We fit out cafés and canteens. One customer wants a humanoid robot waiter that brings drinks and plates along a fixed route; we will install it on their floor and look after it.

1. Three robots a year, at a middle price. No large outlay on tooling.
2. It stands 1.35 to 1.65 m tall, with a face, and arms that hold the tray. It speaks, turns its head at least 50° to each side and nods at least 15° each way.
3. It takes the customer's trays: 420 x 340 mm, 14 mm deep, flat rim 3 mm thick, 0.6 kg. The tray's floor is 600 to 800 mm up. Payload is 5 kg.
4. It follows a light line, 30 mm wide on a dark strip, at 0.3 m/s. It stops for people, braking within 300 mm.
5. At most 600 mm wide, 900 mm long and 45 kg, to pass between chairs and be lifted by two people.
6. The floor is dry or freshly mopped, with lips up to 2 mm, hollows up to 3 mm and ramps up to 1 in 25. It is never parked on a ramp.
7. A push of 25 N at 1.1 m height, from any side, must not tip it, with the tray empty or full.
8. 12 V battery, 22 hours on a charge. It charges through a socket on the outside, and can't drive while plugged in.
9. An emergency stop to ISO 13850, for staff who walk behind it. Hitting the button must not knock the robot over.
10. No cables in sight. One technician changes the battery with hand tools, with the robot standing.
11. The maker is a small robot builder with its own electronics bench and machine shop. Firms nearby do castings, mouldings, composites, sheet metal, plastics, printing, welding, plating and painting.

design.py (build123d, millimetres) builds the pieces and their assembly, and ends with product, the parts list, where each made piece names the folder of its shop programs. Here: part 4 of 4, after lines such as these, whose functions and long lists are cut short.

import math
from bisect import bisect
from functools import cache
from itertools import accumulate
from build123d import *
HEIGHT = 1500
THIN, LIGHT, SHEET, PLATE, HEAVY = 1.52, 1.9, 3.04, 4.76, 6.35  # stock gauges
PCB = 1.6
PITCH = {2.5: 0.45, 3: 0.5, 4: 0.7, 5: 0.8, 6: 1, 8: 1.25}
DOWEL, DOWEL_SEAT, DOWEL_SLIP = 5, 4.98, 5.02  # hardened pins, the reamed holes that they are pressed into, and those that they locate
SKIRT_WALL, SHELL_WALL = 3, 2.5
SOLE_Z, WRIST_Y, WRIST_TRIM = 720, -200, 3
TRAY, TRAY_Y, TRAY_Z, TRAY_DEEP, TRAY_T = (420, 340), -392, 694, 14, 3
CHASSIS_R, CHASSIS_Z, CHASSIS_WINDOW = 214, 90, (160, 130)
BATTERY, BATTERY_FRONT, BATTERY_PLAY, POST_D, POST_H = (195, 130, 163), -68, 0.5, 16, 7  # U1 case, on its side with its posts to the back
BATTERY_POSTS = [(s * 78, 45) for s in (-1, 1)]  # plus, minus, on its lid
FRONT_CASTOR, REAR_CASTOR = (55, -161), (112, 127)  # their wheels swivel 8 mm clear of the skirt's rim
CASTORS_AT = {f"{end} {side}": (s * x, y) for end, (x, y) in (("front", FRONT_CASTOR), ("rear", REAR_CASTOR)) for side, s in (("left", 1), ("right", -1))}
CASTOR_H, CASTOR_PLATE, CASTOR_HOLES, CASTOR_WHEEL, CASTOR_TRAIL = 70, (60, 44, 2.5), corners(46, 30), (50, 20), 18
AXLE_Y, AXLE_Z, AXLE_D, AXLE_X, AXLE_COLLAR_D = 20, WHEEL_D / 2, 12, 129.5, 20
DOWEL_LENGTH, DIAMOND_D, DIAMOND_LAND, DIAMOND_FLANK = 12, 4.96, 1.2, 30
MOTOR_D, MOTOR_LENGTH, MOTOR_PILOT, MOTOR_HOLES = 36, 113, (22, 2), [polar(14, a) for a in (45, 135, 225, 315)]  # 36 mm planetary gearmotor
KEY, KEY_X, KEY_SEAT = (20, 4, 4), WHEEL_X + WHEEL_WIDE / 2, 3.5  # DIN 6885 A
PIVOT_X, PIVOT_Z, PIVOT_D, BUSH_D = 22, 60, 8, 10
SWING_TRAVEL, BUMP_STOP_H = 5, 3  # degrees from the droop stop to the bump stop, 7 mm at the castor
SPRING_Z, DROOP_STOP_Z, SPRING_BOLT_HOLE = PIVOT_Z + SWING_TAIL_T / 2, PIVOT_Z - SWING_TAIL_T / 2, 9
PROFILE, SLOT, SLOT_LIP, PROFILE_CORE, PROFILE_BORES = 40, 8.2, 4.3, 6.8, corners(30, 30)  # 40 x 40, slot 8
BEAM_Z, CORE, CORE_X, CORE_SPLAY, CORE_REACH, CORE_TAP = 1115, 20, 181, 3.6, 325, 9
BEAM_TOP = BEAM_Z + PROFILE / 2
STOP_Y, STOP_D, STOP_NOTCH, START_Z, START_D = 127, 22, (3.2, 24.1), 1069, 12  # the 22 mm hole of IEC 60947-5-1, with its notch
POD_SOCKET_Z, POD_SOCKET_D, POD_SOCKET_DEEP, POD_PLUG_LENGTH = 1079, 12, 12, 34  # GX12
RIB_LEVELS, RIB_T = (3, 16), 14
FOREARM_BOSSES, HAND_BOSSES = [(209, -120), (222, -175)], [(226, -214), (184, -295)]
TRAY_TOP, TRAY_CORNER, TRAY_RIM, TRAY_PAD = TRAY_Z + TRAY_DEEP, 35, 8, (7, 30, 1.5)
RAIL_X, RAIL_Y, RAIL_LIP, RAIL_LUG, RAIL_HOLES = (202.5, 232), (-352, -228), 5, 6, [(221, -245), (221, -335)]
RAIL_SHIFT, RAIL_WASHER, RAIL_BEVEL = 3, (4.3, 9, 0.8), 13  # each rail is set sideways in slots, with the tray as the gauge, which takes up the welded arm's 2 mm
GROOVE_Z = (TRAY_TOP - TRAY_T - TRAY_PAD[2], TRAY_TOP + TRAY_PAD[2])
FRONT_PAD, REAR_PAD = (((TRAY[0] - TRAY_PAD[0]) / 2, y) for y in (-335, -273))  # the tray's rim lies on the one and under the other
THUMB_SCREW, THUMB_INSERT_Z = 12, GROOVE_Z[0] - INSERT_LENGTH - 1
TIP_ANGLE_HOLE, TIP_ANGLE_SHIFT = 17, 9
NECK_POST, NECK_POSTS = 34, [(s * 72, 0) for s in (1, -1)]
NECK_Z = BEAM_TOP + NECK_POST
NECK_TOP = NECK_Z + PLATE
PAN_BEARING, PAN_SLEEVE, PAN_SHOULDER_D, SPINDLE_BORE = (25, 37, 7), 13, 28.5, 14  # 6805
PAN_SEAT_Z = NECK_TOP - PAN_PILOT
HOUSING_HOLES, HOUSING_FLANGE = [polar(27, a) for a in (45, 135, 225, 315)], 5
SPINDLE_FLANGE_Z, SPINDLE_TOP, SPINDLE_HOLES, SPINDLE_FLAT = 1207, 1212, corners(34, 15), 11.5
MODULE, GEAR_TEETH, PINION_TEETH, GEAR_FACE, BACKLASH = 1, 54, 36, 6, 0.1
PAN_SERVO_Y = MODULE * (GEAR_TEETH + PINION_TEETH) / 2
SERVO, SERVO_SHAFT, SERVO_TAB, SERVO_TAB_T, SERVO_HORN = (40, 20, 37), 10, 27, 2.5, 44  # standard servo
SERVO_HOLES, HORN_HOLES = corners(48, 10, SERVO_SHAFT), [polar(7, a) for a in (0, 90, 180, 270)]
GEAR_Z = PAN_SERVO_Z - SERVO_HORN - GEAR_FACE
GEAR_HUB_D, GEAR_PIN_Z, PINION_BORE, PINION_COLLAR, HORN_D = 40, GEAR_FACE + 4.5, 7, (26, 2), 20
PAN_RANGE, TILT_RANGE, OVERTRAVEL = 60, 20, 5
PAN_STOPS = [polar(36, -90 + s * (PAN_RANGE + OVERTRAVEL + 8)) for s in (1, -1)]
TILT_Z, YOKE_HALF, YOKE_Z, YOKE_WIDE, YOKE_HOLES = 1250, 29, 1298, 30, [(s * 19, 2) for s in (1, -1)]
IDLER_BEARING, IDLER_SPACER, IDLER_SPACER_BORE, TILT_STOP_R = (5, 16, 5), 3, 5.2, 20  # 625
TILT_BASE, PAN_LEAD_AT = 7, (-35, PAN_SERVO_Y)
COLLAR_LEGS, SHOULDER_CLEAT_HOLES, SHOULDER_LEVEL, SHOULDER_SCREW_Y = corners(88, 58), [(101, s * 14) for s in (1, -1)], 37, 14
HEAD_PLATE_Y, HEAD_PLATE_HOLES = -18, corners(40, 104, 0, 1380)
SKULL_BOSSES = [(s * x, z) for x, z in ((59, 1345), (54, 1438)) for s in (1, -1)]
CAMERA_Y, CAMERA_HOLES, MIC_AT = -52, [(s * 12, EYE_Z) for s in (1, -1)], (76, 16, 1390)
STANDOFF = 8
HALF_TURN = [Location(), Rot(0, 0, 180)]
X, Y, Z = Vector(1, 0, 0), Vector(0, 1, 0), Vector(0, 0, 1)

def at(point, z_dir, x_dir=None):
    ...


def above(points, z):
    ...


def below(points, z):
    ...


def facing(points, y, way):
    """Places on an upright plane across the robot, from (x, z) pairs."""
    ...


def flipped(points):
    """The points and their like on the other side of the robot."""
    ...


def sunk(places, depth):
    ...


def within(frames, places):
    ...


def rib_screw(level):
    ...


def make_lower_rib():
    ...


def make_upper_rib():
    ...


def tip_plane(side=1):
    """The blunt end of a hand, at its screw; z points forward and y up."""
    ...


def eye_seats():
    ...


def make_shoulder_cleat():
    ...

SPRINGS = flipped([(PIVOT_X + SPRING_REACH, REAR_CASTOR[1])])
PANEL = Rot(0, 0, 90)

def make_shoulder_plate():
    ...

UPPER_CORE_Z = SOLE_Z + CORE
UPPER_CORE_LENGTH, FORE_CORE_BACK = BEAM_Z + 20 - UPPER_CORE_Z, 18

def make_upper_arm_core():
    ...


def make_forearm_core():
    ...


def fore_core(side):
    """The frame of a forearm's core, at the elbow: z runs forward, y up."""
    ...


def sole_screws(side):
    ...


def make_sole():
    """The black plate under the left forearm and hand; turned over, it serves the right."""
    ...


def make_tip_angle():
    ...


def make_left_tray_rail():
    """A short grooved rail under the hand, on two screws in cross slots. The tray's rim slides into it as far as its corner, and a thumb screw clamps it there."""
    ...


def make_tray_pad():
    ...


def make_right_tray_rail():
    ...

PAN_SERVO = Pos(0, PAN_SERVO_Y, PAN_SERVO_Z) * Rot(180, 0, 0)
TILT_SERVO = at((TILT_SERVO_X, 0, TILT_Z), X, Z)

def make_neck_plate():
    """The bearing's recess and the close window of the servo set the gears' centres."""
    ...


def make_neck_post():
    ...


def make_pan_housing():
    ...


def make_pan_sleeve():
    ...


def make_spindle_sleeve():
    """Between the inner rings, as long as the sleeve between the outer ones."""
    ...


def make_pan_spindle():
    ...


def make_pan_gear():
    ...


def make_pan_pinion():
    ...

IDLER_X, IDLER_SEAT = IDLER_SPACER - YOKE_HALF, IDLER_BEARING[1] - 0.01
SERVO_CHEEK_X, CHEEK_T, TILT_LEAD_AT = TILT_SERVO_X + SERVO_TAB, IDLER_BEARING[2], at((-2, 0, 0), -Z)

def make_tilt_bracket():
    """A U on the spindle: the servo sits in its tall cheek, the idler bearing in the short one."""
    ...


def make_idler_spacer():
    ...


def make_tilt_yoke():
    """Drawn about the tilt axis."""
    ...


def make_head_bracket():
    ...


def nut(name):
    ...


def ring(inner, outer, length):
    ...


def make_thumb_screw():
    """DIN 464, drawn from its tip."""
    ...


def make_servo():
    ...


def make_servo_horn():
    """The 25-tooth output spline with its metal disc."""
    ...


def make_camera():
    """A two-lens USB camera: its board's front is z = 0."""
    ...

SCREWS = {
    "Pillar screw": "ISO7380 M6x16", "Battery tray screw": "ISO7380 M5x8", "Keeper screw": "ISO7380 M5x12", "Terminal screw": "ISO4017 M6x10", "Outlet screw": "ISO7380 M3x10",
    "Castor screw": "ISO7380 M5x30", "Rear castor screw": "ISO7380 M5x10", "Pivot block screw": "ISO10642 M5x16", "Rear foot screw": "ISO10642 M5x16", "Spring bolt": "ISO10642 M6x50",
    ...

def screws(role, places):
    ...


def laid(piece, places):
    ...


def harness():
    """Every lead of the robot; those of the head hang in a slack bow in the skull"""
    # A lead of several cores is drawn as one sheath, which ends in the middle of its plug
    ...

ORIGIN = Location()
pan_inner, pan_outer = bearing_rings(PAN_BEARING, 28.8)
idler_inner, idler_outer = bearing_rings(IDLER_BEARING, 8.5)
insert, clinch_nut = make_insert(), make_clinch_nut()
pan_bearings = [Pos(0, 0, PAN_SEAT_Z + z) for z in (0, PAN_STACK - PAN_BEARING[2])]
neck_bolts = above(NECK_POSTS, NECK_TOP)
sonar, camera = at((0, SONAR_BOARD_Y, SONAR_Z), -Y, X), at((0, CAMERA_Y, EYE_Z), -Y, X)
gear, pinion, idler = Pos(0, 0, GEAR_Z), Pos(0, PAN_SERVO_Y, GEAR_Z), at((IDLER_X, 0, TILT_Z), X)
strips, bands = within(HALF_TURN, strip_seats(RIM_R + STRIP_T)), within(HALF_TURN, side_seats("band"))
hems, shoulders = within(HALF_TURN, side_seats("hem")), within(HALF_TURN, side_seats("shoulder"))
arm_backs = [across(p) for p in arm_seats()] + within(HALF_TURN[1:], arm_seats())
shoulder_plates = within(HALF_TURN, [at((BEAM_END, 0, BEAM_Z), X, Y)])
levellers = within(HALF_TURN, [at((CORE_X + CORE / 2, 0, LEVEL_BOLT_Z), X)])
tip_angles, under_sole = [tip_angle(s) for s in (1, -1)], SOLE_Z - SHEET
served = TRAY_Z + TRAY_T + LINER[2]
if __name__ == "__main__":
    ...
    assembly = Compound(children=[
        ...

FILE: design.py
        *laid(make_shoulder_plate(), shoulder_plates),  # Shoulder plate
        *screws("Shoulder screw", within(shoulder_plates, above(PROFILE_BORES, HEAVY))),  # Shoulder screw
        *laid(make_upper_arm_core(), within(HALF_TURN, [Pos(CORE_X, 0, UPPER_CORE_Z)])),  # Upper arm core
        *laid(make_forearm_core(), sunk([fore_core(s) for s in (1, -1)], FORE_CORE_BACK)),  # Forearm core
        *screws("Arm pivot bolt", sunk(shoulder_plates, -HEAVY - CORE)),  # Arm pivot bolt
        *laid(ring(6.4, 12, 1.6), levellers),  # Levelling washer
        *screws("Levelling bolt", sunk(levellers, -1.6)),  # Levelling bolt
        *laid(make_lower_rib(), HALF_TURN),  # Lower rib
        *laid(make_upper_rib(), HALF_TURN),  # Upper rib
        *screws("Rib screw", within(HALF_TURN, [rib_screw(level) for level in RIB_LEVELS])),  # Rib screw
        *laid(insert, sunk(arm_backs, SHELL_WALL + 0.5)),  # Rib insert
        *screws("Arm shell screw", arm_backs),  # Arm shell screw
        *laid(make_sole(), [Pos(0, 0, under_sole), Pos(0, 0, SOLE_Z) * Rot(0, 180, 0)]),  # Sole
        *screws("Sole screw", sole_screws(1) + sole_screws(-1)),  # Sole screw
        *laid(make_tip_angle(), tip_angles),  # Tip angle
        *screws("Tip angle screw", within(tip_angles, below([(0, TIP_ANGLE_HOLE)], -SHEET))),  # Tip angle screw
        *screws("Tip screw", [tip_plane(s).location for s in (1, -1)]),  # Tip screw
        *screws("Hand screw", below(flipped(FOREARM_BOSSES + HAND_BOSSES), under_sole)),  # Hand screw
        ORIGIN * make_left_tray_rail(),  # Left tray rail-1
        ORIGIN * make_right_tray_rail(),  # Right tray rail-1
        *laid(ring(*RAIL_WASHER), below(flipped(RAIL_HOLES), under_sole - RAIL_LUG)),  # Rail washer
        *screws("Rail screw", below(flipped(RAIL_HOLES), under_sole - RAIL_LUG - RAIL_WASHER[2])),  # Rail screw
        *laid(clinch_nut, above(flipped(RAIL_HOLES), SOLE_Z)),  # Rail nut
        *laid(make_tray_pad(), above(flipped([FRONT_PAD]), GROOVE_Z[0]) + above(flipped([REAR_PAD]), TRAY_TOP)),  # Tray pad
        *laid(insert, below(flipped([REAR_PAD]), THUMB_INSERT_Z)),  # Rail insert
        *laid(make_thumb_screw(), below(flipped([REAR_PAD]), TRAY_TOP - TRAY_T)),  # Thumb screw

        *laid(make_neck_post(), above(NECK_POSTS, BEAM_TOP)),  # Neck post
        Pos(0, 0, NECK_Z) * make_neck_plate(),  # Neck plate-1
        *screws("Neck bolt", neck_bolts),  # Neck bolt
        *laid(make_shoulder_cleat(), HALF_TURN),  # Shoulder cleat
        *screws("Shoulder cleat screw", within(HALF_TURN, below(SHOULDER_CLEAT_HOLES, NECK_Z))),  # Shoulder cleat screw
        *screws("Collar screw", below(COLLAR_LEGS, NECK_Z)),  # Collar screw
        Pos(0, 0, NECK_TOP) * make_pan_housing(),  # Pan housing-1
        *screws("Housing screw", above(HOUSING_HOLES, NECK_TOP + HOUSING_FLANGE)),  # Housing screw
        *laid(pan_outer, pan_bearings),  # Pan bearing outer
        *laid(pan_inner, pan_bearings),  # Pan bearing inner
        Pos(0, 0, PAN_SEAT_Z + PAN_BEARING[2]) * make_pan_sleeve(),  # Pan sleeve-1
        Pos(0, 0, PAN_SEAT_Z + PAN_BEARING[2]) * make_spindle_sleeve(),  # Spindle sleeve-1
        gear * make_pan_spindle(),  # Pan spindle-1
        gear * make_pan_gear(),  # Pan gear-1
        *screws("Gear set screw", [gear * at((0, SPINDLE_FLAT + 8, GEAR_PIN_Z), Y)]),  # Gear set screw
        gear * at((0, -14, GEAR_PIN_Z), -Y) * ring(0, DOWEL, 24),  # Pan finger-1
        *laid(ring(0, DOWEL, DOWEL_LENGTH), [*below(PAN_STOPS, NECK_TOP), at((IDLER_X + CHEEK_T, 0, TILT_Z + TILT_STOP_R), -X)]),  # Stop pin
        pinion * make_pan_pinion(),  # Pan pinion-1
        *screws("Pinion screw", within([pinion], below(HORN_HOLES, 0))),  # Pinion screw
        *laid(make_servo(), [PAN_SERVO, TILT_SERVO]),  # Servo
        *laid(make_servo_horn(), [PAN_SERVO, TILT_SERVO]),  # Servo horn
        *screws("Servo screw", within([PAN_SERVO], below(SERVO_HOLES, SERVO_TAB)) + within([TILT_SERVO], above(SERVO_HOLES, SERVO_TAB + SERVO_TAB_T))),  # Servo screw
        Pos(0, 0, SPINDLE_TOP) * make_tilt_bracket(),  # Tilt bracket-1
        Pos(0, 0, SPINDLE_TOP) * TILT_LEAD_AT * Pos(0, 0, -TILT_BASE - 2) * ring(SPINDLE_BORE - 3, SPINDLE_BORE - 1.1, TILT_BASE + 2),  # Cable bush-1
        *screws("Spindle screw", below(SPINDLE_HOLES, SPINDLE_FLANGE_Z)),  # Spindle screw
        idler * idler_outer,  # Idler bearing outer-1
        idler * idler_inner,  # Idler bearing inner-1
        idler * Pos(0, 0, -IDLER_SPACER) * make_idler_spacer(),  # Idler spacer-1
        *screws("Idler screw", [at((-YOKE_HALF - SHEET, 0, TILT_Z), -X)]),  # Idler screw
        idler * Pos(0, 0, CHEEK_T) * nut("ISO4032 M5"),  # Idler nut-1
        Pos(0, 0, TILT_Z) * make_tilt_yoke(),  # Tilt yoke-1
        *screws("Horn screw", within([TILT_SERVO], above(HORN_HOLES, SERVO_HORN + SHEET))),  # Horn screw
        Pos(0, 0, YOKE_Z + SHEET) * make_head_bracket(),  # Head bracket-1
        *screws("Yoke screw", above(YOKE_HOLES, YOKE_Z + 2 * SHEET)),  # Yoke screw
        *laid(nut("ISO10511 M4"), below(YOKE_HOLES, YOKE_Z)),  # Yoke nut
        *screws("Face screw", facing(HEAD_PLATE_HOLES, HEAD_PLATE_Y + SHEET, 1)),  # Face screw
        camera * make_camera(),  # Camera-1
        *screws("Camera screw", facing(CAMERA_HOLES, CAMERA_Y + PCB, 1)),  # Camera screw
        at(MIC_AT, -X) * ring(0, 9.7, 5),  # Microphone-1
        *screws("Skull screw", facing(SKULL_BOSSES, 4, 1)),  # Skull screw
    ])

    TEAL, SILVER, WHITE, BLACK, RUBBER, ALU, ZINC = "#0783a6 paint", "#adb0ba paint", "white paint", "black paint", "black rubber", "aluminium", "zinc steel"
    STEEL, BAR_ALU, SHEET_ALU, FREE_STEEL = "mild steel S235", "aluminium 6061-T6", "aluminium 5052-H32", "free-cutting steel 11SMnPb30"
    MADE = [
        ("ABS", SILVER, "Skirt front, Skirt rear, Hip band"), ("ABS", TEAL, "Chest, Back, Left arm front, Right arm front, Left arm rear, Right arm rear"),
        ("PA12", TEAL, "Left forearm, Right forearm, Left hand, Right hand"), ("PA12", WHITE, "Face shell, Skull, Collar, Shoulder spacer"), ("PA12", "yellow paint", "Stop pod, Pod lid"),
        ("PA12", "grey plastic", "Rim cleat, Hip cleat, Shoulder cleat, Lower rib, Upper rib"), ("PA12", "black plastic", "Sonar mount, Line hood, Splash guard, Left tray rail, Right tray rail"),
        ("acrylic", "#1c2230 plastic", "Eye lens"),  # smoked, so that the cameras see through it; its finish is a plain dark colour
        ("rubber EPDM", RUBBER, "Side strip, Hem trim, Armhole trim, Elbow trim, Wrist trim, Battery pad, Tray pad"),
        (STEEL, "dark grey paint", "Chassis, Lower deck, Upper deck, Battery tray, Battery strap, Service panel, Back bracket"),
        (STEEL, ZINC, "Bearing retainer, Column angle, Shoulder plate, Tip angle"), ("steel C45", "steel", "Axle, Pivot pin"), (FREE_STEEL, "steel", "Pan spindle"),
        ("spring steel", "steel", "Wheel spring"), ("aluminium 6063-T6", ALU, "Column, Shoulder beam"),
        (BAR_ALU, ALU, "Wheel block, Swing arm, Pivot block, Bearing spacer, Axle spacer, Battery keeper, Castor riser, Upper arm core, Forearm core, Lower pillar, Upper pillar"),
        (BAR_ALU, ALU, "Neck post, Neck plate, Pan housing, Pan sleeve, Spindle sleeve, Pan gear, Tilt bracket, Idler spacer"),
        (SHEET_ALU, ALU, "Hip plate, Chest plate, Tilt yoke, Head bracket"), (SHEET_ALU, BLACK, "Sole"), ("acetal (POM)", "white plastic", "Pan pinion"), ("acetal (POM)", "black plastic", "Rear foot"),
        ("FR4", "green plastic", "Power board, Driver board, Motion board, Line board, Head board"),
    ]

    def unit(name, finish, grams, material=None, **more):
        return {"bought": name, "finish": finish, "grams": grams, **({"material": material} if material else {}), **more}

    def threads(d, points, z0, z1, male=False, pitch=None):
        return [{"male": male, "d": d, "pitch": pitch or PITCH[d], "from": [x, y, z0], "to": [x, y, z1]} for x, y in points]

    def some(name, *numbers):
        return [f"{name}-{k}" for k in numbers]

    def run(name, last, first=1):
        return some(name, *range(first, last + 1))

    def put(copies, way=Z, travel=40, **more):
        return {"put": [copies] if isinstance(copies, str) else copies, **(more if "path" in more or "in_place" in more else {"from": [round(v, 4) for v in way], "travel": travel, **more})}

    def each(copies, places, travel=30):
        """One step for each screw or insert, along its own axis."""
        return [put(copy, Plane(place).z_dir, travel) for copy, place in zip(copies, places)]

    def group(name, steps, *arrival, **more):
        return [{"group": name, "steps": steps}, put(f"@{name}", *arrival, **more)]

    CENTRE, SIDES = [(0, 0)], ((1, "left", 1), (2, "right", -1))
    MOTOR = "geared DC motor 36 mm, planetary 51:1, 12 V 30 W, 100 rpm free, 2.4 N m, stall 5 N m at 6.5 A, with Hall encoder"
    NECK_SERVO = "geared DC servo 40 x 20, 6 V, 275:1, 2 N m stall at 2.2 A, 270 degrees, with 25T disc"
    CASTOR, SEAM_TRIM = "swivel castor 50 x 20 mm, 40 kg, plate 60 x 44, 70 high, trail 18, swivel radius 43", "EPDM seam trim 8 mm, by the metre"
    BOUGHT = {
        **{role: {"bought": size, **({"finish": ZINC} if role in ("Strip screw", "Tip screw") else {})} for role, size in SCREWS.items()},
        **{f"{name} insert": {"bought": "INSERT M4x8"} for name in ("Rim cleat", "Strip", "Band", "Torso", "Rib", "Rail", "Lid")},
        **{f"{name} bearing {part}": {"bought": f"BEARING {size}"} for name, size in (("Wheel", 6202), ("Pan", 6805), ("Idler", 625)) for part in ("inner", "outer")},
        # The trim is one straight H profile, cut to length and bent as it is pushed on; each length is drawn as fitted, the hip band's with its inner lip cut away
        **{f"{name} trim": {"bought": SEAM_TRIM, "finish": RUBBER, "material": "rubber EPDM"} for name in ("Skirt", "Band", "Flank", "Shoulder", "Head", "Outer arm", "Inner arm")},
        **{f"{name} nut": {"bought": size} for size, names in (("ISO10511 M3", "Bracket, Outlet"), ("ISO10511 M4", "Hip cleat, Yoke, Stud"), ("ISO7040 M5", "Angle"), ("CLINCH M4", "Rail, Pod"),
                                                               ("ISO4032 M5", "Idler"), ("ISO7040 M6", "Droop")) for name in names.split(", ")},
        **{name: {"bought": size} for name, size in (("Levelling washer", "ISO7089 M6"), ("Stud", "STUD M4x12"), ("Pivot clip", "DIN6799 6"), ("Bump stop", "FOOT 20x3"),
                                                     ("Main switch", "SWITCH rocker"), ("Rail washer", "ISO7089 M4"))},
        "Charge socket": unit("XLR panel socket, four-pole, female, keyed, D size, without latch, 10 A", "black plastic", 18, "PA6"),
        "Pod socket": unit("panel socket GX12, three-pole, keyed, 5 A", "chrome", 6, "zinc", threads=threads(POD_SOCKET_D, CENTRE, 0, -8, True, 1) + threads(POD_SOCKET_D, CENTRE, 2, 10, True, 1)),
        "Pod socket nut": unit("panel nut M12 x 1", "chrome", 2, "brass C360", threads=threads(POD_SOCKET_D, CENTRE, 0, 3, pitch=1)),

        "Pod plug": unit("cable plug GX12, three-pole, keyed, 5 A", "chrome", 10, "zinc", threads=threads(POD_SOCKET_D, CENTRE, 5, 10, pitch=1)),
        "Spring guide": unit("hexagon coupling nut DIN 6334 M6 x 18", ZINC, 8, STEEL, threads=threads(6, CENTRE, 0, 18)),  # it also clamps the spring's bolt in the chassis
        "Droop washer": unit("large washer ISO 7093, 6.4 x 18 x 1.6", ZINC, 2.8, STEEL), "Circlip": unit("circlip DIN 471, 15 x 1", "blackened steel", 0.7, "spring steel"),
        "Thumb screw": unit("knurled thumb screw DIN 464 M4 x 12", "blackened steel", 9, FREE_STEEL, threads=threads(4, CENTRE, THUMB_SCREW, 0, True)),
        **{name: unit("hardened dowel pin ISO 8734 5 m6 x 12", "steel", 1.8, "bearing steel 100Cr6") for name in ("Stop pin", "Wheel block dowel")},
        "Wheel block diamond pin": unit("hardened diamond locating pin, press-fit shank 6 m6 x 7.8, head 4.96 x 4.2 with lands of 1.2", "steel", 2.2, "bearing steel 100Cr6"),
        "Pan finger": unit("hardened dowel pin ISO 8734 5 m6 x 24", "steel", 3.7, "bearing steel 100Cr6"),
        "Neck trim": unit("EPDM edge strip 6.5 x 3, by the metre", RUBBER, 9, "rubber EPDM"),
        "Name plate": unit("self-adhesive vinyl label 80 x 46, blank", "white plastic", 2, "PVC", flexible=True),
        "Tray": unit("canteen tray 420 x 340, laminate", "#6e3328 plastic", 600, "phenolic laminate"),
        "Liner": unit("paper tray liner", "white paint", 8, "card", prop=True),
        "Saucer": unit("glass saucer 100 mm", "clear", 80, "glass", prop=True),
        "Tea glass": unit("Turkish tea glass, filled", "#6a1a14 plastic", 180, "glass", prop=True),
        "Dessert plate": unit("porcelain dessert plate 220 x 98", "white paint", 250, "porcelain", prop=True),
        "Battery": unit("sealed lead-acid gel battery 12 V 33 Ah, U1 case", "dark grey plastic", 10500, "ABS", threads=threads(6, BATTERY_POSTS, BATTERY[2] + POST_H, BATTERY[2] - 5)),
        "Cable lug": unit("crimp ring terminal M6, 2.5 mm2", "brass", 2, "copper"), "Terminal boot": unit("rubber terminal boot for a 16 mm post", RUBBER, 4, "rubber EPDM"),
        "Battery outlet": unit("panel socket XT60E, two-pole, keyed, 30 A", "yellow plastic", 7, "PA6"),
        "Fuse holder": unit("blade fuse holder with 15 A fuse, 32 V", "black plastic", 20, "PA6"),
        "Stop button": unit("emergency stop button 22 mm, latching, normally closed, 24 V 3 A", "red plastic", 50, "PA6", threads=threads(STOP_D, CENTRE, 0, -12, True, 1.5)),
        "Stop button nut": unit("panel nut M22 x 1.5", "black plastic", 3, "PA6", threads=threads(STOP_D, CENTRE, 0, 6, pitch=1.5)),
        "Start button": unit("push button 12 mm, momentary, normally open, 24 V 3 A", "green plastic", 6, "PA6", threads=threads(START_D, CENTRE, 0, -10, True, 0.75)),
        "Start button nut": unit("panel nut M12 x 0.75", "black plastic", 1, "PA6", threads=threads(START_D, CENTRE, 0, 3, pitch=0.75)),
        "Grommet": unit("rubber grommet 13 x 18, for 5 mm plate", RUBBER, 2, "rubber EPDM"),
        "Cable bush": unit("nylon cable bush 11 x 13 x 9", "black plastic", 0.4, "PA6"),
        "Cable clip": unit("self-adhesive cable clip 28 x 17", "black plastic", 3, "PA6"),
        "Castor plate": unit(CASTOR, ZINC, 60, STEEL), "Castor fork": unit(CASTOR, ZINC, 90, STEEL), "Castor wheel": unit(CASTOR, RUBBER, 45, "PA6"),
        "Gearmotor": unit(MOTOR, ZINC, 440, STEEL, threads=threads(3, MOTOR_HOLES, 0, -6)), "Gearmotor shaft": unit(MOTOR, "steel", 20, "steel C45"),
        "Wheel": unit("drive wheel 120 x 28, polyurethane tread on an aluminium core, bore 12 H7 with keyway", "dark grey plastic", 430, BAR_ALU),
        "Key": unit("parallel key DIN 6885 A 4 x 4 x 20", "steel", 2.5, "steel C45"), "Wheel washer": unit("mudguard washer 4.3 x 20 x 1.5", ZINC, 3.5, STEEL),
        "Pivot bush": unit("flanged plain bush 8 x 10 x 10, sintered bronze", "bronze", 3, "phosphor bronze"),  # sold 0.03 over its bore and drawn at size
        "Slot nut": unit("slot nut M8 for slot 8", ZINC, 11, STEEL, threads=threads(8, CENTRE, 1.5, -6)),
        **{name: unit(f"hexagon standoff M{d} x 8, male-female", "brass", 1.2, "brass C360", threads=threads(d, CENTRE, 0, -4, True) + threads(d, CENTRE, STANDOFF, STANDOFF - 6))
           for name, d in (("Standoff", 3), ("Computer standoff", 2.5))},
        "Servo": unit(NECK_SERVO, "black plastic", 58, "PA6-GF30"), "Servo horn": unit(NECK_SERVO, ALU, 5, BAR_ALU, threads=threads(3, HORN_HOLES, SERVO_HORN, SERVO_HORN - 3)),
        "Sonar": unit("ultrasonic ranger HC-SR04, 5 V 15 mA, 4 m", "dark grey paint", 9, "FR4"),
        "Computer": unit("single-board computer with Wi-Fi, Raspberry Pi 3, 5 V 2 W", "green plastic", 45, "FR4"),
        "Camera": unit("two-lens USB camera module, 60 mm base, 5 V 0.7 W", "black plastic", 18, "FR4"),
        "Microphone": unit("electret microphone 9.7 mm, with lead", "black plastic", 1, BAR_ALU),
        "Fan": unit("fan 50 x 10, 5 V 0.5 W", "black plastic", 18, "PBT-GF30"), "Loudspeaker": unit("loudspeaker 52 mm, 8 ohm 2 W", "black paint", 55, STEEL),
    }

    bodies = {"frame": []}
    joints, stops, drives, joins, wheel_springs = [], [], [], [], []
    for k, name, s in SIDES:
        four, both = range(4 * k - 3, 4 * k + 1), (k, k + 2)
        bodies[f"rear {name} swing"] = [f"Swing arm-{k}", *some("Pivot bush", *both), f"Castor plate-{k + 2}", *some("Rear castor screw", *four)]
        bodies[f"{name} wheel"] = [*(f"{piece}-{k}" for piece in ("Wheel", "Axle", "Key", "Axle spacer", "Circlip", "Gearmotor shaft", "Wheel washer", "Wheel screw")), *some("Wheel bearing inner", *both)]
        joints += [{"name": f"{name} wheel", "type": "hinge", "on": "frame", "moves": f"{name} wheel", "at": [s * KEY_X, AXLE_Y, AXLE_Z], "axis": [1, 0, 0]},
                   {"name": f"{name} suspension", "type": "hinge", "on": "frame", "moves": f"rear {name} swing", "at": [s * PIVOT_X, REAR_CASTOR[1], PIVOT_Z], "axis": [0, -s, 0], "range": [0, SWING_TRAVEL]}]
        stops += [{"joint": f"{name} suspension", "at": angle, "between": [f"Swing arm-{k}", f"{piece}-{k}"]} for angle, piece in ((SWING_TRAVEL, "Bump stop"), (0, "Droop washer"))]
        drives.append({"joint": f"{name} wheel", "by": [f"Gearmotor-{k}", f"Gearmotor shaft-{k}"], "rated": 2.4, "peak": 5, "speed": 360})
        wheel_springs.append({"copy": f"Wheel spring-{k}", "from": ["frame", [*SPRINGS[k - 1], CHASSIS_Z]], "to": [f"rear {name} swing", [*SPRINGS[k - 1], SPRING_Z]]})
        arm = name.capitalize()
        joins += [*([f"Pivot bush-{n}", f"Swing arm-{k}", "press"] for n in both), *([f"Wheel bearing inner-{n}", f"Axle-{k}", "press"] for n in both),
                  [f"Bump stop-{k}", "Chassis-1", "glue"], [f"Pivot clip-{k}", f"Pivot pin-{k}", "snap"], [f"Circlip-{k}", f"Axle-{k}", "snap"], [f"Terminal boot-{k}", "Battery-1", "press"],
                  *([f"Rail nut-{n}", f"Sole-{k}", "press"] for n in (2 * k - 1, 2 * k)), *([f"Wheel block {pin}-{k}", f"Wheel block-{k}", "press"] for pin in ("dowel", "diamond pin")),
                  [f"Upper arm core-{k}", f"Forearm core-{k}", "weld"],  # TIG all round, in 5356 wire; its bead is not drawn
                  *([f"Rim cleat insert-{n}", f"Rim cleat-{k}", "press"] for n in (2 * k - 1, 2 * k)), *([f"Strip insert-{n}", f"Rim cleat-{k}", "press"] for n in four),
                  *([f"{piece} insert-{n}", f"Hip cleat-{k}", "press"] for piece in ("Band", "Torso") for n in (2 * k - 1, 2 * k)),
                  *([f"Torso insert-{n + 4}", f"Shoulder cleat-{k}", "press"] for n in (2 * k - 1, 2 * k)),
                  [f"Rib insert-{2 * k - 1}", f"Lower rib-{k}", "press"], [f"Rib insert-{2 * k}", f"Upper rib-{k}", "press"], [f"Rail insert-{k}", f"{arm} tray rail-1", "press"],
                  *([f"{arm} arm front-1", f"{piece}-{k}", "glue"] for piece in ("Lower rib", "Upper rib", "Outer arm trim", "Inner arm trim")),
                  *([f"{arm} forearm-1", f"{piece}-{k}", "glue"] for piece in ("Elbow trim", "Wrist trim")),
                  [f"Skirt trim-{k}", "Skirt front-1", "glue"], [f"Band trim-{k}", "Hip band-1", "glue"], [f"Hem trim-{k}", f"Hip band-{k}", "glue"], [f"Flank trim-{k}", "Chest-1", "glue"],
                  [f"Shoulder trim-{k}", "Chest-1", "glue"], [f"Armhole trim-{k}", f"Shoulder spacer-{k}", "glue"], [f"Eye lens-{k}", "Face shell-1", "glue"],
                  *([f"Tray pad-{n}", f"{arm} tray rail-1", "glue"] for n in both), [f"Saucer-{k}", "Liner-1", "rests"], [f"Tea glass-{k}", f"Saucer-{k}", "rests"],
                  [f"Stop pin-{k}", "Neck plate-1", "press"], [f"Pan bearing inner-{k}", "Pan spindle-1", "press"]]
    for k, (name, (x, y)) in enumerate(CASTORS_AT.items(), 1):
        bodies[f"{name} fork"], bodies[f"{name} castor wheel"] = [f"Castor fork-{k}"], [f"Castor wheel-{k}"]
        joints += [{"name": f"{name} swivel", "type": "hinge", "on": f"{name} swing" if k > 2 else "frame", "moves": f"{name} fork", "at": [x, y, CASTOR_H], "axis": [0, 0, 1]},
                   {"name": f"{name} castor", "type": "hinge", "on": f"{name} fork", "moves": f"{name} castor wheel", "at": [x, y + CASTOR_TRAIL, CASTOR_WHEEL[0] / 2], "axis": [1, 0, 0]}]
    bodies["neck"] = ["Pan spindle-1", "Spindle sleeve-1", *run("Pan bearing inner", 2), "Pan gear-1", "Gear set screw-1", "Pan finger-1", "Tilt bracket-1", *run("Spindle screw", 4), "Servo-2", *run("Servo screw", 8, 5),
                      "Idler bearing outer-1", "Stop pin-3", "Cable bush-1"]
    bodies["pinion"] = ["Servo horn-1", "Pan pinion-1", *run("Pinion screw", 4)]
    bodies["head"] = ["Servo horn-2", "Tilt yoke-1", *run("Horn screw", 4), "Idler bearing inner-1", "Idler spacer-1", "Idler screw-1", "Idler nut-1", "Head bracket-1", *run("Yoke screw", 2), *run("Yoke nut", 2),
                      "Face shell-1", *run("Face screw", 4), *run("Eye lens", 2), "Camera-1", *run("Camera screw", 2), "Microphone-1", "Head trim-1", "Skull-1", *run("Skull screw", 4)]
    joints += [{"name": "head pan", "type": "hinge", "on": "frame", "moves": "neck", "at": [0, 0, NECK_TOP], "axis": [0, 0, 1], "range": [-PAN_RANGE, PAN_RANGE]},
               {"name": "pan servo", "type": "hinge", "on": "frame", "moves": "pinion", "at": [0, PAN_SERVO_Y, GEAR_Z], "axis": [0, 0, 1]},
               {"name": "head tilt", "type": "hinge", "on": "neck", "moves": "head", "at": [0, 0, TILT_Z], "axis": [1, 0, 0], "range": [-TILT_RANGE, TILT_RANGE]}]
    # The ranges of the head are the controller's; its stop pins stand 5 degrees beyond them
    drives += [{"joint": "head pan", "by": ["Servo-1", "Servo horn-1"], "rated": 1, "peak": 2.8, "speed": 60}, {"joint": "head tilt", "by": ["Servo-2", "Servo horn-2"], "rated": 0.7, "peak": 2, "speed": 60}]
    joins += [*([copy, "Chassis-1", "snap"] for copy in run("Grommet", 4)), *([copy, "Column-1", "glue"] for copy in run("Cable clip", 4)), ["Battery pad-1", "Battery strap-1", "glue"],
              *([copy, "Battery tray-1", "press"] for copy in run("Stud", 4)), *([copy, "Back bracket-1", "press"] for copy in run("Pod nut", 4)),
              *([copy, "Stop pod-1", "press"] for copy in run("Lid insert", 4)),
              ["Grommet-5", "Neck plate-1", "snap"], ["Cable bush-1", "Tilt bracket-1", "glue"], ["Main switch-1", "Service panel-1", "snap"],
              ["Pan finger-1", "Pan gear-1", "press"], ["Stop pin-3", "Tilt bracket-1", "press"], ["Idler bearing outer-1", "Tilt bracket-1", "press"],
              ["Neck trim-1", "Collar-1", "glue"], ["Head trim-1", "Face shell-1", "glue"], ["Microphone-1", "Skull-1", "glue"], ["Name plate-1", "Chest-1", "glue"],
              ["Liner-1", "Tray-1", "rests"], ["Dessert plate-1", "Liner-1", "rests"]]

    def drive_steps(k, name, s):
        out, two, four = X * s, (2 * k - 1, 2 * k), range(4 * k - 3, 4 * k + 1)
        # The bearings are pressed on the axle by their inner rings; then all slides into the block, over the motor's shaft
        axle = [put(f"Axle-{k}"), put([f"Wheel bearing outer-{k + 2}", f"Wheel bearing inner-{k + 2}"], -out), put([f"Axle spacer-{k}", f"Bearing spacer-{k}"], -out),
                put([f"Wheel bearing outer-{k}", f"Wheel bearing inner-{k}"], -out), put(f"Circlip-{k}", -out, 10)]
        drive = [put(f"Wheel block-{k}"), put([f"Wheel block dowel-{k}", f"Wheel block diamond pin-{k}"]), put([f"Gearmotor-{k}", f"Gearmotor shaft-{k}"], -out), put(some("Motor screw", *four), out, 50),
                 *group(f"{name} axle", axle, out), put(f"Bearing retainer-{k}", out), put(some("Retainer screw", *four), out),
                 put(f"Key-{k}", Z, 15), put(f"Wheel-{k}", out), put(f"Wheel washer-{k}", out), put(f"Wheel screw-{k}", out)]
        cleat = [put(f"Rim cleat-{k}"), put(some("Rim cleat insert", *two)), *each(run("Strip insert", 4 * k, 4 * k - 3), strips[4 * k - 4:])]
        return [*group(f"{name} drive", drive, -Z, 130), put(some("Wheel block screw", *two)),
                *group(f"{name} rim cleat", cleat, -Z, 100), put(some("Rim cleat screw", *two)), put(f"Splash guard-{k}", Z, 50), put(some("Guard screw", *two))]

    def castor(k):
        return put([f"Castor {part}-{k}" for part in ("plate", "fork", "wheel")], -Z, 70)

    def castor_steps(k, name, _side):
        four = range(4 * k - 3, 4 * k + 1)
        swing = [put(f"Swing arm-{k}"), put(f"Pivot bush-{k}", Y), put(f"Pivot bush-{k + 2}", -Y), put(f"Pivot block-{k}", Z), put(f"Pivot pin-{k}", Y, 70), put(f"Pivot clip-{k}", -Z, 20),
                 castor(k + 2), put(some("Rear castor screw", *four), -Z), put(f"Wheel spring-{k}", Z)]
        # The droop nuts are set last, on a level floor, until the rear castors just touch it
        return [put(f"Castor riser-{k}", -Z, 70), castor(k), put(some("Castor screw", *four), -Z), put(f"Bump stop-{k}", -Z), put(f"Rear foot-{k}", -Z, 100), put(f"Rear foot screw-{k}"), put(f"Spring bolt-{k}", Z, 60), put(f"Spring guide-{k}", -Z, 60),
                *group(f"rear {name} castor", swing, -Z, 100), put(some("Pivot block screw", 2 * k - 1, 2 * k)), put(f"Droop washer-{k}", -Z), put(f"Droop nut-{k}", -Z)]

    def cleat_steps(piece, k, inserts):
        return group(f"{piece.lower()} {k}", [put(f"{piece}-{k}"), *(step for copies, places in inserts for step in each(copies[2 * k - 2:2 * k], places[2 * k - 2:]))], Z, 110)

    def arm_steps(k, name, s):
        out, two, arm = X * s, (2 * k - 1, 2 * k), name.capitalize()
        ribs = [step for n, rib in zip(two, ("Lower rib", "Upper rib"))
                for step in (*group(f"{name} {rib.lower()}", [put(f"{rib}-{k}"), *each([f"Rib insert-{n}"], arm_backs[n - 1:])], Z, 360), put(f"Rib screw-{n}", out))]
        rail = [put(f"{arm} tray rail-1"), put(f"Rail insert-{k}", -Z, 15), put(some("Tray pad", k, k + 2), -out, 15)]
        core = [put(f"Forearm core-{k}"), put(f"Upper arm core-{k}"), *group(f"{name} sole", [put(f"Sole-{k}"), put(some("Rail nut", *two))], -Z), put(run("Sole screw", 3 * k, 3 * k - 2), -Z, 15),
                put(f"Tip angle-{k}"), put(f"Tip angle screw-{k}", -Z, 15), *group(f"{name} rail", rail, -Z), put(some("Rail washer", *two), -Z), put(some("Rail screw", *two), -Z),
                put(f"{arm} forearm-1", Z, 430), put(f"Wrist trim-{k}", Z, 60), put(f"{arm} hand-1", Z, 60),
                put(run("Hand screw", 4 * k, 4 * k - 3), -Z, 15), *each([f"Tip screw-{k}"], [tip_plane(s).location]), put(f"Elbow trim-{k}", Z, 400), *ribs]
        spacer = [put(f"Shoulder spacer-{k}"), put(f"Armhole trim-{k}", -out)]
        return [*group(f"{name} spacer", spacer, out, 60), put(f"Shoulder plate-{k}", out), put(run("Shoulder screw", 4 * k, 4 * k - 3), out), *group(f"{name} arm", core, out, 100),
                put(f"Arm pivot bolt-{k}", out, 60), put(f"Levelling washer-{k}", out), put(f"Levelling bolt-{k}", out), put(f"{arm} arm front-1", path=[[0, -55, 0], [s * 100, 0, 30]]),
                put([f"Outer arm trim-{k}", f"Inner arm trim-{k}"], Y, 70), put(f"{arm} arm rear-1", Y, 70), *each(some("Arm shell screw", *two), arm_backs[2 * k - 2:])]

    def angle_steps(first):
        return [step for n, way in ((first, Y), (first + 1, -Y))
                for step in (put(f"Slot nut-{n}", Z, 800), put(f"Column angle-{n}", way), put(f"Slot bolt-{n}", way), put(some("Angle screw", 2 * n - 1, 2 * n)), put(some("Angle nut", 2 * n - 1, 2 * n), -Z, 15))]

    panel_out = Plane(PANEL).x_dir
    order = [
        put("Chassis-1"), put(run("Grommet", 4)), put(run("Lower pillar", 4)), put(run("Pillar screw", 4), -Z),
        *(step for side in SIDES for step in drive_steps(*side) + castor_steps(*side)),
        *group("sonar", [put("Sonar mount-1"), put("Sonar-1", Y), put(run("Sonar screw", 2), Y)], -Y, 50), put(run("Sonar mount screw", 2)),
        put("Service panel-1", -Z, 90), put(run("Panel screw", 2), -Z), put("Main switch-1", panel_out), put("Charge socket-1", panel_out), put(run("Socket screw", 2), panel_out),
        *group("line sensor", [put("Line hood-1"), put("Line board-1", Z, 80), put(run("Line board screw", 2))], -Z, 90), put(run("Line hood screw", 2), -Z, 90),
        put(run("Battery keeper", 2)), put(run("Keeper screw", 2)), put(run("Standoff", 12)), put(["Power board-1", *run("Driver board", 2)]), put(run("Board screw", 12)),
        *group("mast", [put("Lower deck-1"), put("Column-1"), put(run("Column screw", 4), -Z), put(run("Upper pillar", 4)), put(run("Pillar screw", 8, 5), -Z), put(run("Standoff", 16, 13)),
                        put("Motion board-1"), put(run("Board screw", 16, 13))]),
        put(run("Pillar screw", 12, 9)), put("Upper deck-1", Z, 820), put(run("Pillar screw", 16, 13)), *angle_steps(1), put("Hip plate-1", Z, 400), *angle_steps(3), put(run("Cable clip", 4), X, 30),
        *(step for k in (1, 2) for step in cleat_steps("Hip cleat", k, ((run("Band insert", 4), bands), (run("Torso insert", 4), hems)))), put(run("Hip cleat screw", 4)), put(run("Hip cleat nut", 4), -Z, 15),
        put("Slot nut-5", Z, 220), put("Slot nut-6", Z, 60), put("Shoulder beam-1"), put("Beam bolt-1", Z, 70), put(some("Slot nut", 7, 9, 11), X, 130), put(some("Slot nut", 8, 10, 12), -X, 130),
        put("Chest plate-1", -Y), put(run("Slot bolt", 8, 5), -Y), put(run("Standoff", 20, 17) + run("Computer standoff", 4), -Y), put(["Head board-1", "Computer-1"], -Y),
        put(run("Board screw", 20, 17) + run("Computer screw", 4), -Y),
        *group("back bracket", [put("Back bracket-1"), put("Pod socket-1", Y), put("Pod socket nut-1", -Y), put(run("Pod nut", 4), -Y), put(["Fan-1", "Loudspeaker-1"], -Y, 70),
                                put(run("Fan screw", 4) + run("Speaker screw", 4), -Y), put(run("Bracket nut", 8), Y),
                                *group("stop pod", [put("Stop pod-1"), put(run("Lid insert", 4), Y)], Y), put(run("Pod screw", 4), Y, 90)], Y),
        put(run("Back bolt", 2), Y), put(run("Neck post", 2)),
        *group("neck", [
            put("Neck plate-1"), put("Grommet-5"), put(run("Stop pin", 2), -Z),
            # The housing is slipped over the spindle first; each bearing is then pressed on by its inner ring, and slides into the housing
            *group("spindle", [put("Tilt bracket-1"), put("Cable bush-1", -Z), put("Pan spindle-1", -Z), put(run("Spindle screw", 4), -Z), put(["Idler bearing outer-1", "Idler bearing inner-1"], -X),
                               put("Pan housing-1", -Z, 70), put(["Pan bearing outer-2", "Pan bearing inner-2"], -Z, 60), put(["Pan sleeve-1", "Spindle sleeve-1"], -Z, 60),
                               put(["Pan bearing outer-1", "Pan bearing inner-1"], -Z)]),
            put(run("Housing screw", 4), Z, 110),
            put("Pan gear-1", -Z), put("Gear set screw-1", Y, 25), put("Pan finger-1", -Y), put(["Servo-1", "Servo horn-1"]), put(run("Servo screw", 4)), put("Pan pinion-1", -Z), put(run("Pinion screw", 4), -Z),
            put(["Servo-2", "Servo horn-2"], X, 50), put(run("Servo screw", 8, 5), X), put("Tilt yoke-1", Z, 70), put(run("Horn screw", 4), X), put("Idler spacer-1", Y), put("Idler nut-1", Y),
            put("Idler screw-1", -X), put("Stop pin-3", -X), *group("collar", [put("Collar-1"), put("Neck trim-1", -Z, 70)], Z, 140), put(run("Collar screw", 4), -Z),
            *(step for k in (1, 2) for step in cleat_steps("Shoulder cleat", k, ((run("Torso insert", 8, 5), shoulders),))), put(run("Shoulder cleat screw", 4), -Z)]),
        put(run("Neck bolt", 2), Z, 60),
        # The battery is strapped, wired, fused and booted on the bench, and slides in from behind. It is changed the same way, with the rear skirt off and the robot on its wheels
        *group("battery", [put("Battery tray-1"), put(run("Stud", 4), -Z, 15), put("Battery outlet-1", Y), put(run("Outlet nut", 2), -Y, 15), put(run("Outlet screw", 2), Y), put("Battery-1"),
                           *group("strap", [put("Battery strap-1"), put("Battery pad-1", -Z, 140)], Z, 140), put("Fuse holder-1", Z, 70), put(run("Stud nut", 4)),
                           put(run("Cable lug", 2), Y), put(run("Terminal screw", 2), Y), put(run("Terminal boot", 2), Y, 20)], Y, 320),
        put(run("Battery tray screw", 2)),
        put("Skirt front-1", -Y, 240), put(run("Skirt trim", 2), Y, 240), put("Skirt rear-1", Y, 240), put("Side strip-1", X), put("Side strip-2", -X), *each(run("Strip screw", 8), strips),
        put("Hip band-1", -Y, 120), put(run("Band trim", 2), Y, 120), put("Hip band-2", Y, 120), *each(run("Band screw", 4), bands), put("Hem trim-1", -Y, 120), put("Hem trim-2", Y, 120),
        put("Chest-1", -Y, 150), put(run("Flank trim", 2) + run("Shoulder trim", 2), Y, 130), put("Back-1", Y, 130), *each(run("Torso screw", 8), hems + shoulders), put("Name plate-1", -Y),
        # The buttons are wired to the plug on the bench. With the lid unplugged, the back comes off over the pod
        put("Pod plug-1", Y, 80), *group("pod lid", [put("Pod lid-1"), put("Stop button-1", Z, 50), put("Stop button nut-1", -Z, 70), put("Start button-1", Y), put("Start button nut-1", -Y)], Y, 80),
        put(run("Lid screw", 4), Y),
        *(step for side in SIDES for step in arm_steps(*side)),
        put("Head bracket-1"), put(run("Yoke nut", 2), Y), put(run("Yoke screw", 2)),
        *group("face", [put("Face shell-1"), *each(run("Eye lens", 2), eye_seats()), put("Camera-1", Y, 80), put(run("Camera screw", 2), Y), put("Head trim-1", Y)],
               path=[[0, 0, 22], [0, -120, 0]]),
        put(run("Face screw", 4), Y), *group("skull", [put("Skull-1"), put("Microphone-1", path=[[-12, 0, 0], [0, -40, 0]])], path=[[0, 4, 0], [0, 0, 22], [0, 100, 0]]),
        put(run("Skull screw", 4), Y, 80),
        # At its first fitting the tray is the gauge: the rails' screws are eased, and tightened again with 0.5 mm of play a side
        put("Tray-1", -Y, 300), put(run("Thumb screw", 2), -Z, 20), put("Liner-1", path=[[0, 0, 13], [0, -300, 0]]), put(run("Saucer", 2) + ["Dessert plate-1"]), put(run("Tea glass", 2)),
    ]

    product = {
        "name": "ADA G4 waiter robot",
        "yearly": 3,
        "pieces": {**{name: {"folder": name.lower().replace(" ", "_"), "material": material, "finish": finish} for material, finish, names in MADE for name in names.split(", ")}, **BOUGHT},
        "bodies": bodies,
        "joins": joins,
        "joints": joints,
        "stops": stops,
        "springs": wheel_springs,
        "couples": [{"follows": "pan servo", "drive": "head pan", "ratio": -GEAR_TEETH / PINION_TEETH, "between": ["Pan pinion-1", "Pan gear-1"]}],
        "drives": drives,
        "rolls": {"along": [0, -1, 0], "wheels": [["left wheel", "Wheel-1"], ["right wheel", "Wheel-2"], *([f"{name} castor", f"Castor wheel-{k}"] for k, name in enumerate(CASTORS_AT, 1))]},
        "tools": [{"on": "Tray-1", "at": [0, TRAY_Y, served], "payload_kg": 5}],
        "carries": [{"on": ["Tray-1"], "newtons": 50}],
        # Rails, all made on the power board from the battery (12 V, 33 Ah) behind the 15 A fuse and the keyed outlet on its tray:
        #   Charge, 4 A, by 2 x 1 mm2 from the XLR socket (pin 4 plus, pin 1 minus) through a 5 A fuse straight to the battery, before the switch. It takes only the robot's charger: an automatic
        #     one for 12 V gel batteries, 4 A to 14.1 V, then 13.6 V float, whose plug links pin 2 to pin 1. That link cuts the stop loop's feed: the relay drops, and the start button is dead.
        #   12 V switched, 2 A, through a 3 A fuse and the main switch: the logic's converter and, through that interlock, the pod's plug and the stop button, the relay's coil and the start button.
        #   12 V motor, 13 A peak, through that relay: each driver board (a MOSFET bridge, 10 A) by 2 x 1 mm2, and its gearmotor by 2 x 1 mm2. The start button charges this rail through
        #     4.7 ohm, and only a charged rail holds the relay in: it closes on no inrush, and stays out after a stop until the start button is pressed again.
        #   6 V servo, 5 A, from a converter behind that relay, so that the stop button cuts the neck too: up the column to the head board, and on to each servo by its own three-core lead.
        #   5 V logic, 3 A, which stays on at a stop: the motion board by two cores; up the column to the head board, which feeds the fan, the amplifier and the computer.
        #   The head board measures the battery: at 11.8 V the robot says so and goes home, at 11.4 V the computer shuts down. After a second under 11.1 V the logic's converter
        #     is switched off and the relay drops; it starts again only above 12.1 V.
        # The two-pole power leads differ: the battery's ends in a female XT30, the main switch's in a Mini-Fit Jr., the motor rail's in a VH at each end, and each gearmotor's in a male XT30.
        # Signals: each Hall encoder to its driver board by four cores, and with both bridge inputs and the current sense on to the motion board by six; the line board (eight cores) and the
        # sonar (four) to the motion board; a serial link from there to the head board, and from that to the computer; microphone and loudspeaker on the head board; the camera on USB.
        # The motion board also reads the stop loop and the motor rail: it cancels all commands at a stop, and won't drive if the rail stays live, as it would behind a welded contact.
        # The motion board speeds up and brakes at 0.5 m/s2, for which the laden wheels need a grip of 0.12; the drivers short the motors only to hold it at rest.
        # When the relay has dropped, the gears' drag stops the robot within 150 mm, and it can be pushed away with about 20 N; it is for level floors.
        "cables": harness(),
        "order": order,
        "show": [{"move": {"roll": 600}, "seconds": 2}, {"move": {"head pan": 50}, "seconds": 1}, {"move": {"head tilt": 18}, "seconds": 0.6}, {"move": {"head tilt": -8}, "seconds": 0.6},
                 {"move": {"head pan": -50, "head tilt": 0}, "seconds": 1.7}, {"move": {"head tilt": 18}, "seconds": 0.6}, {"move": {"head pan": 0, "head tilt": 0}, "seconds": 1}],
        "spec": {"grams": 36000, "size": [None, None, HEIGHT], "volts": 12, "watts": 15, "run_hours": 22},  # the watts are an estimate of the mean over a shift
    }
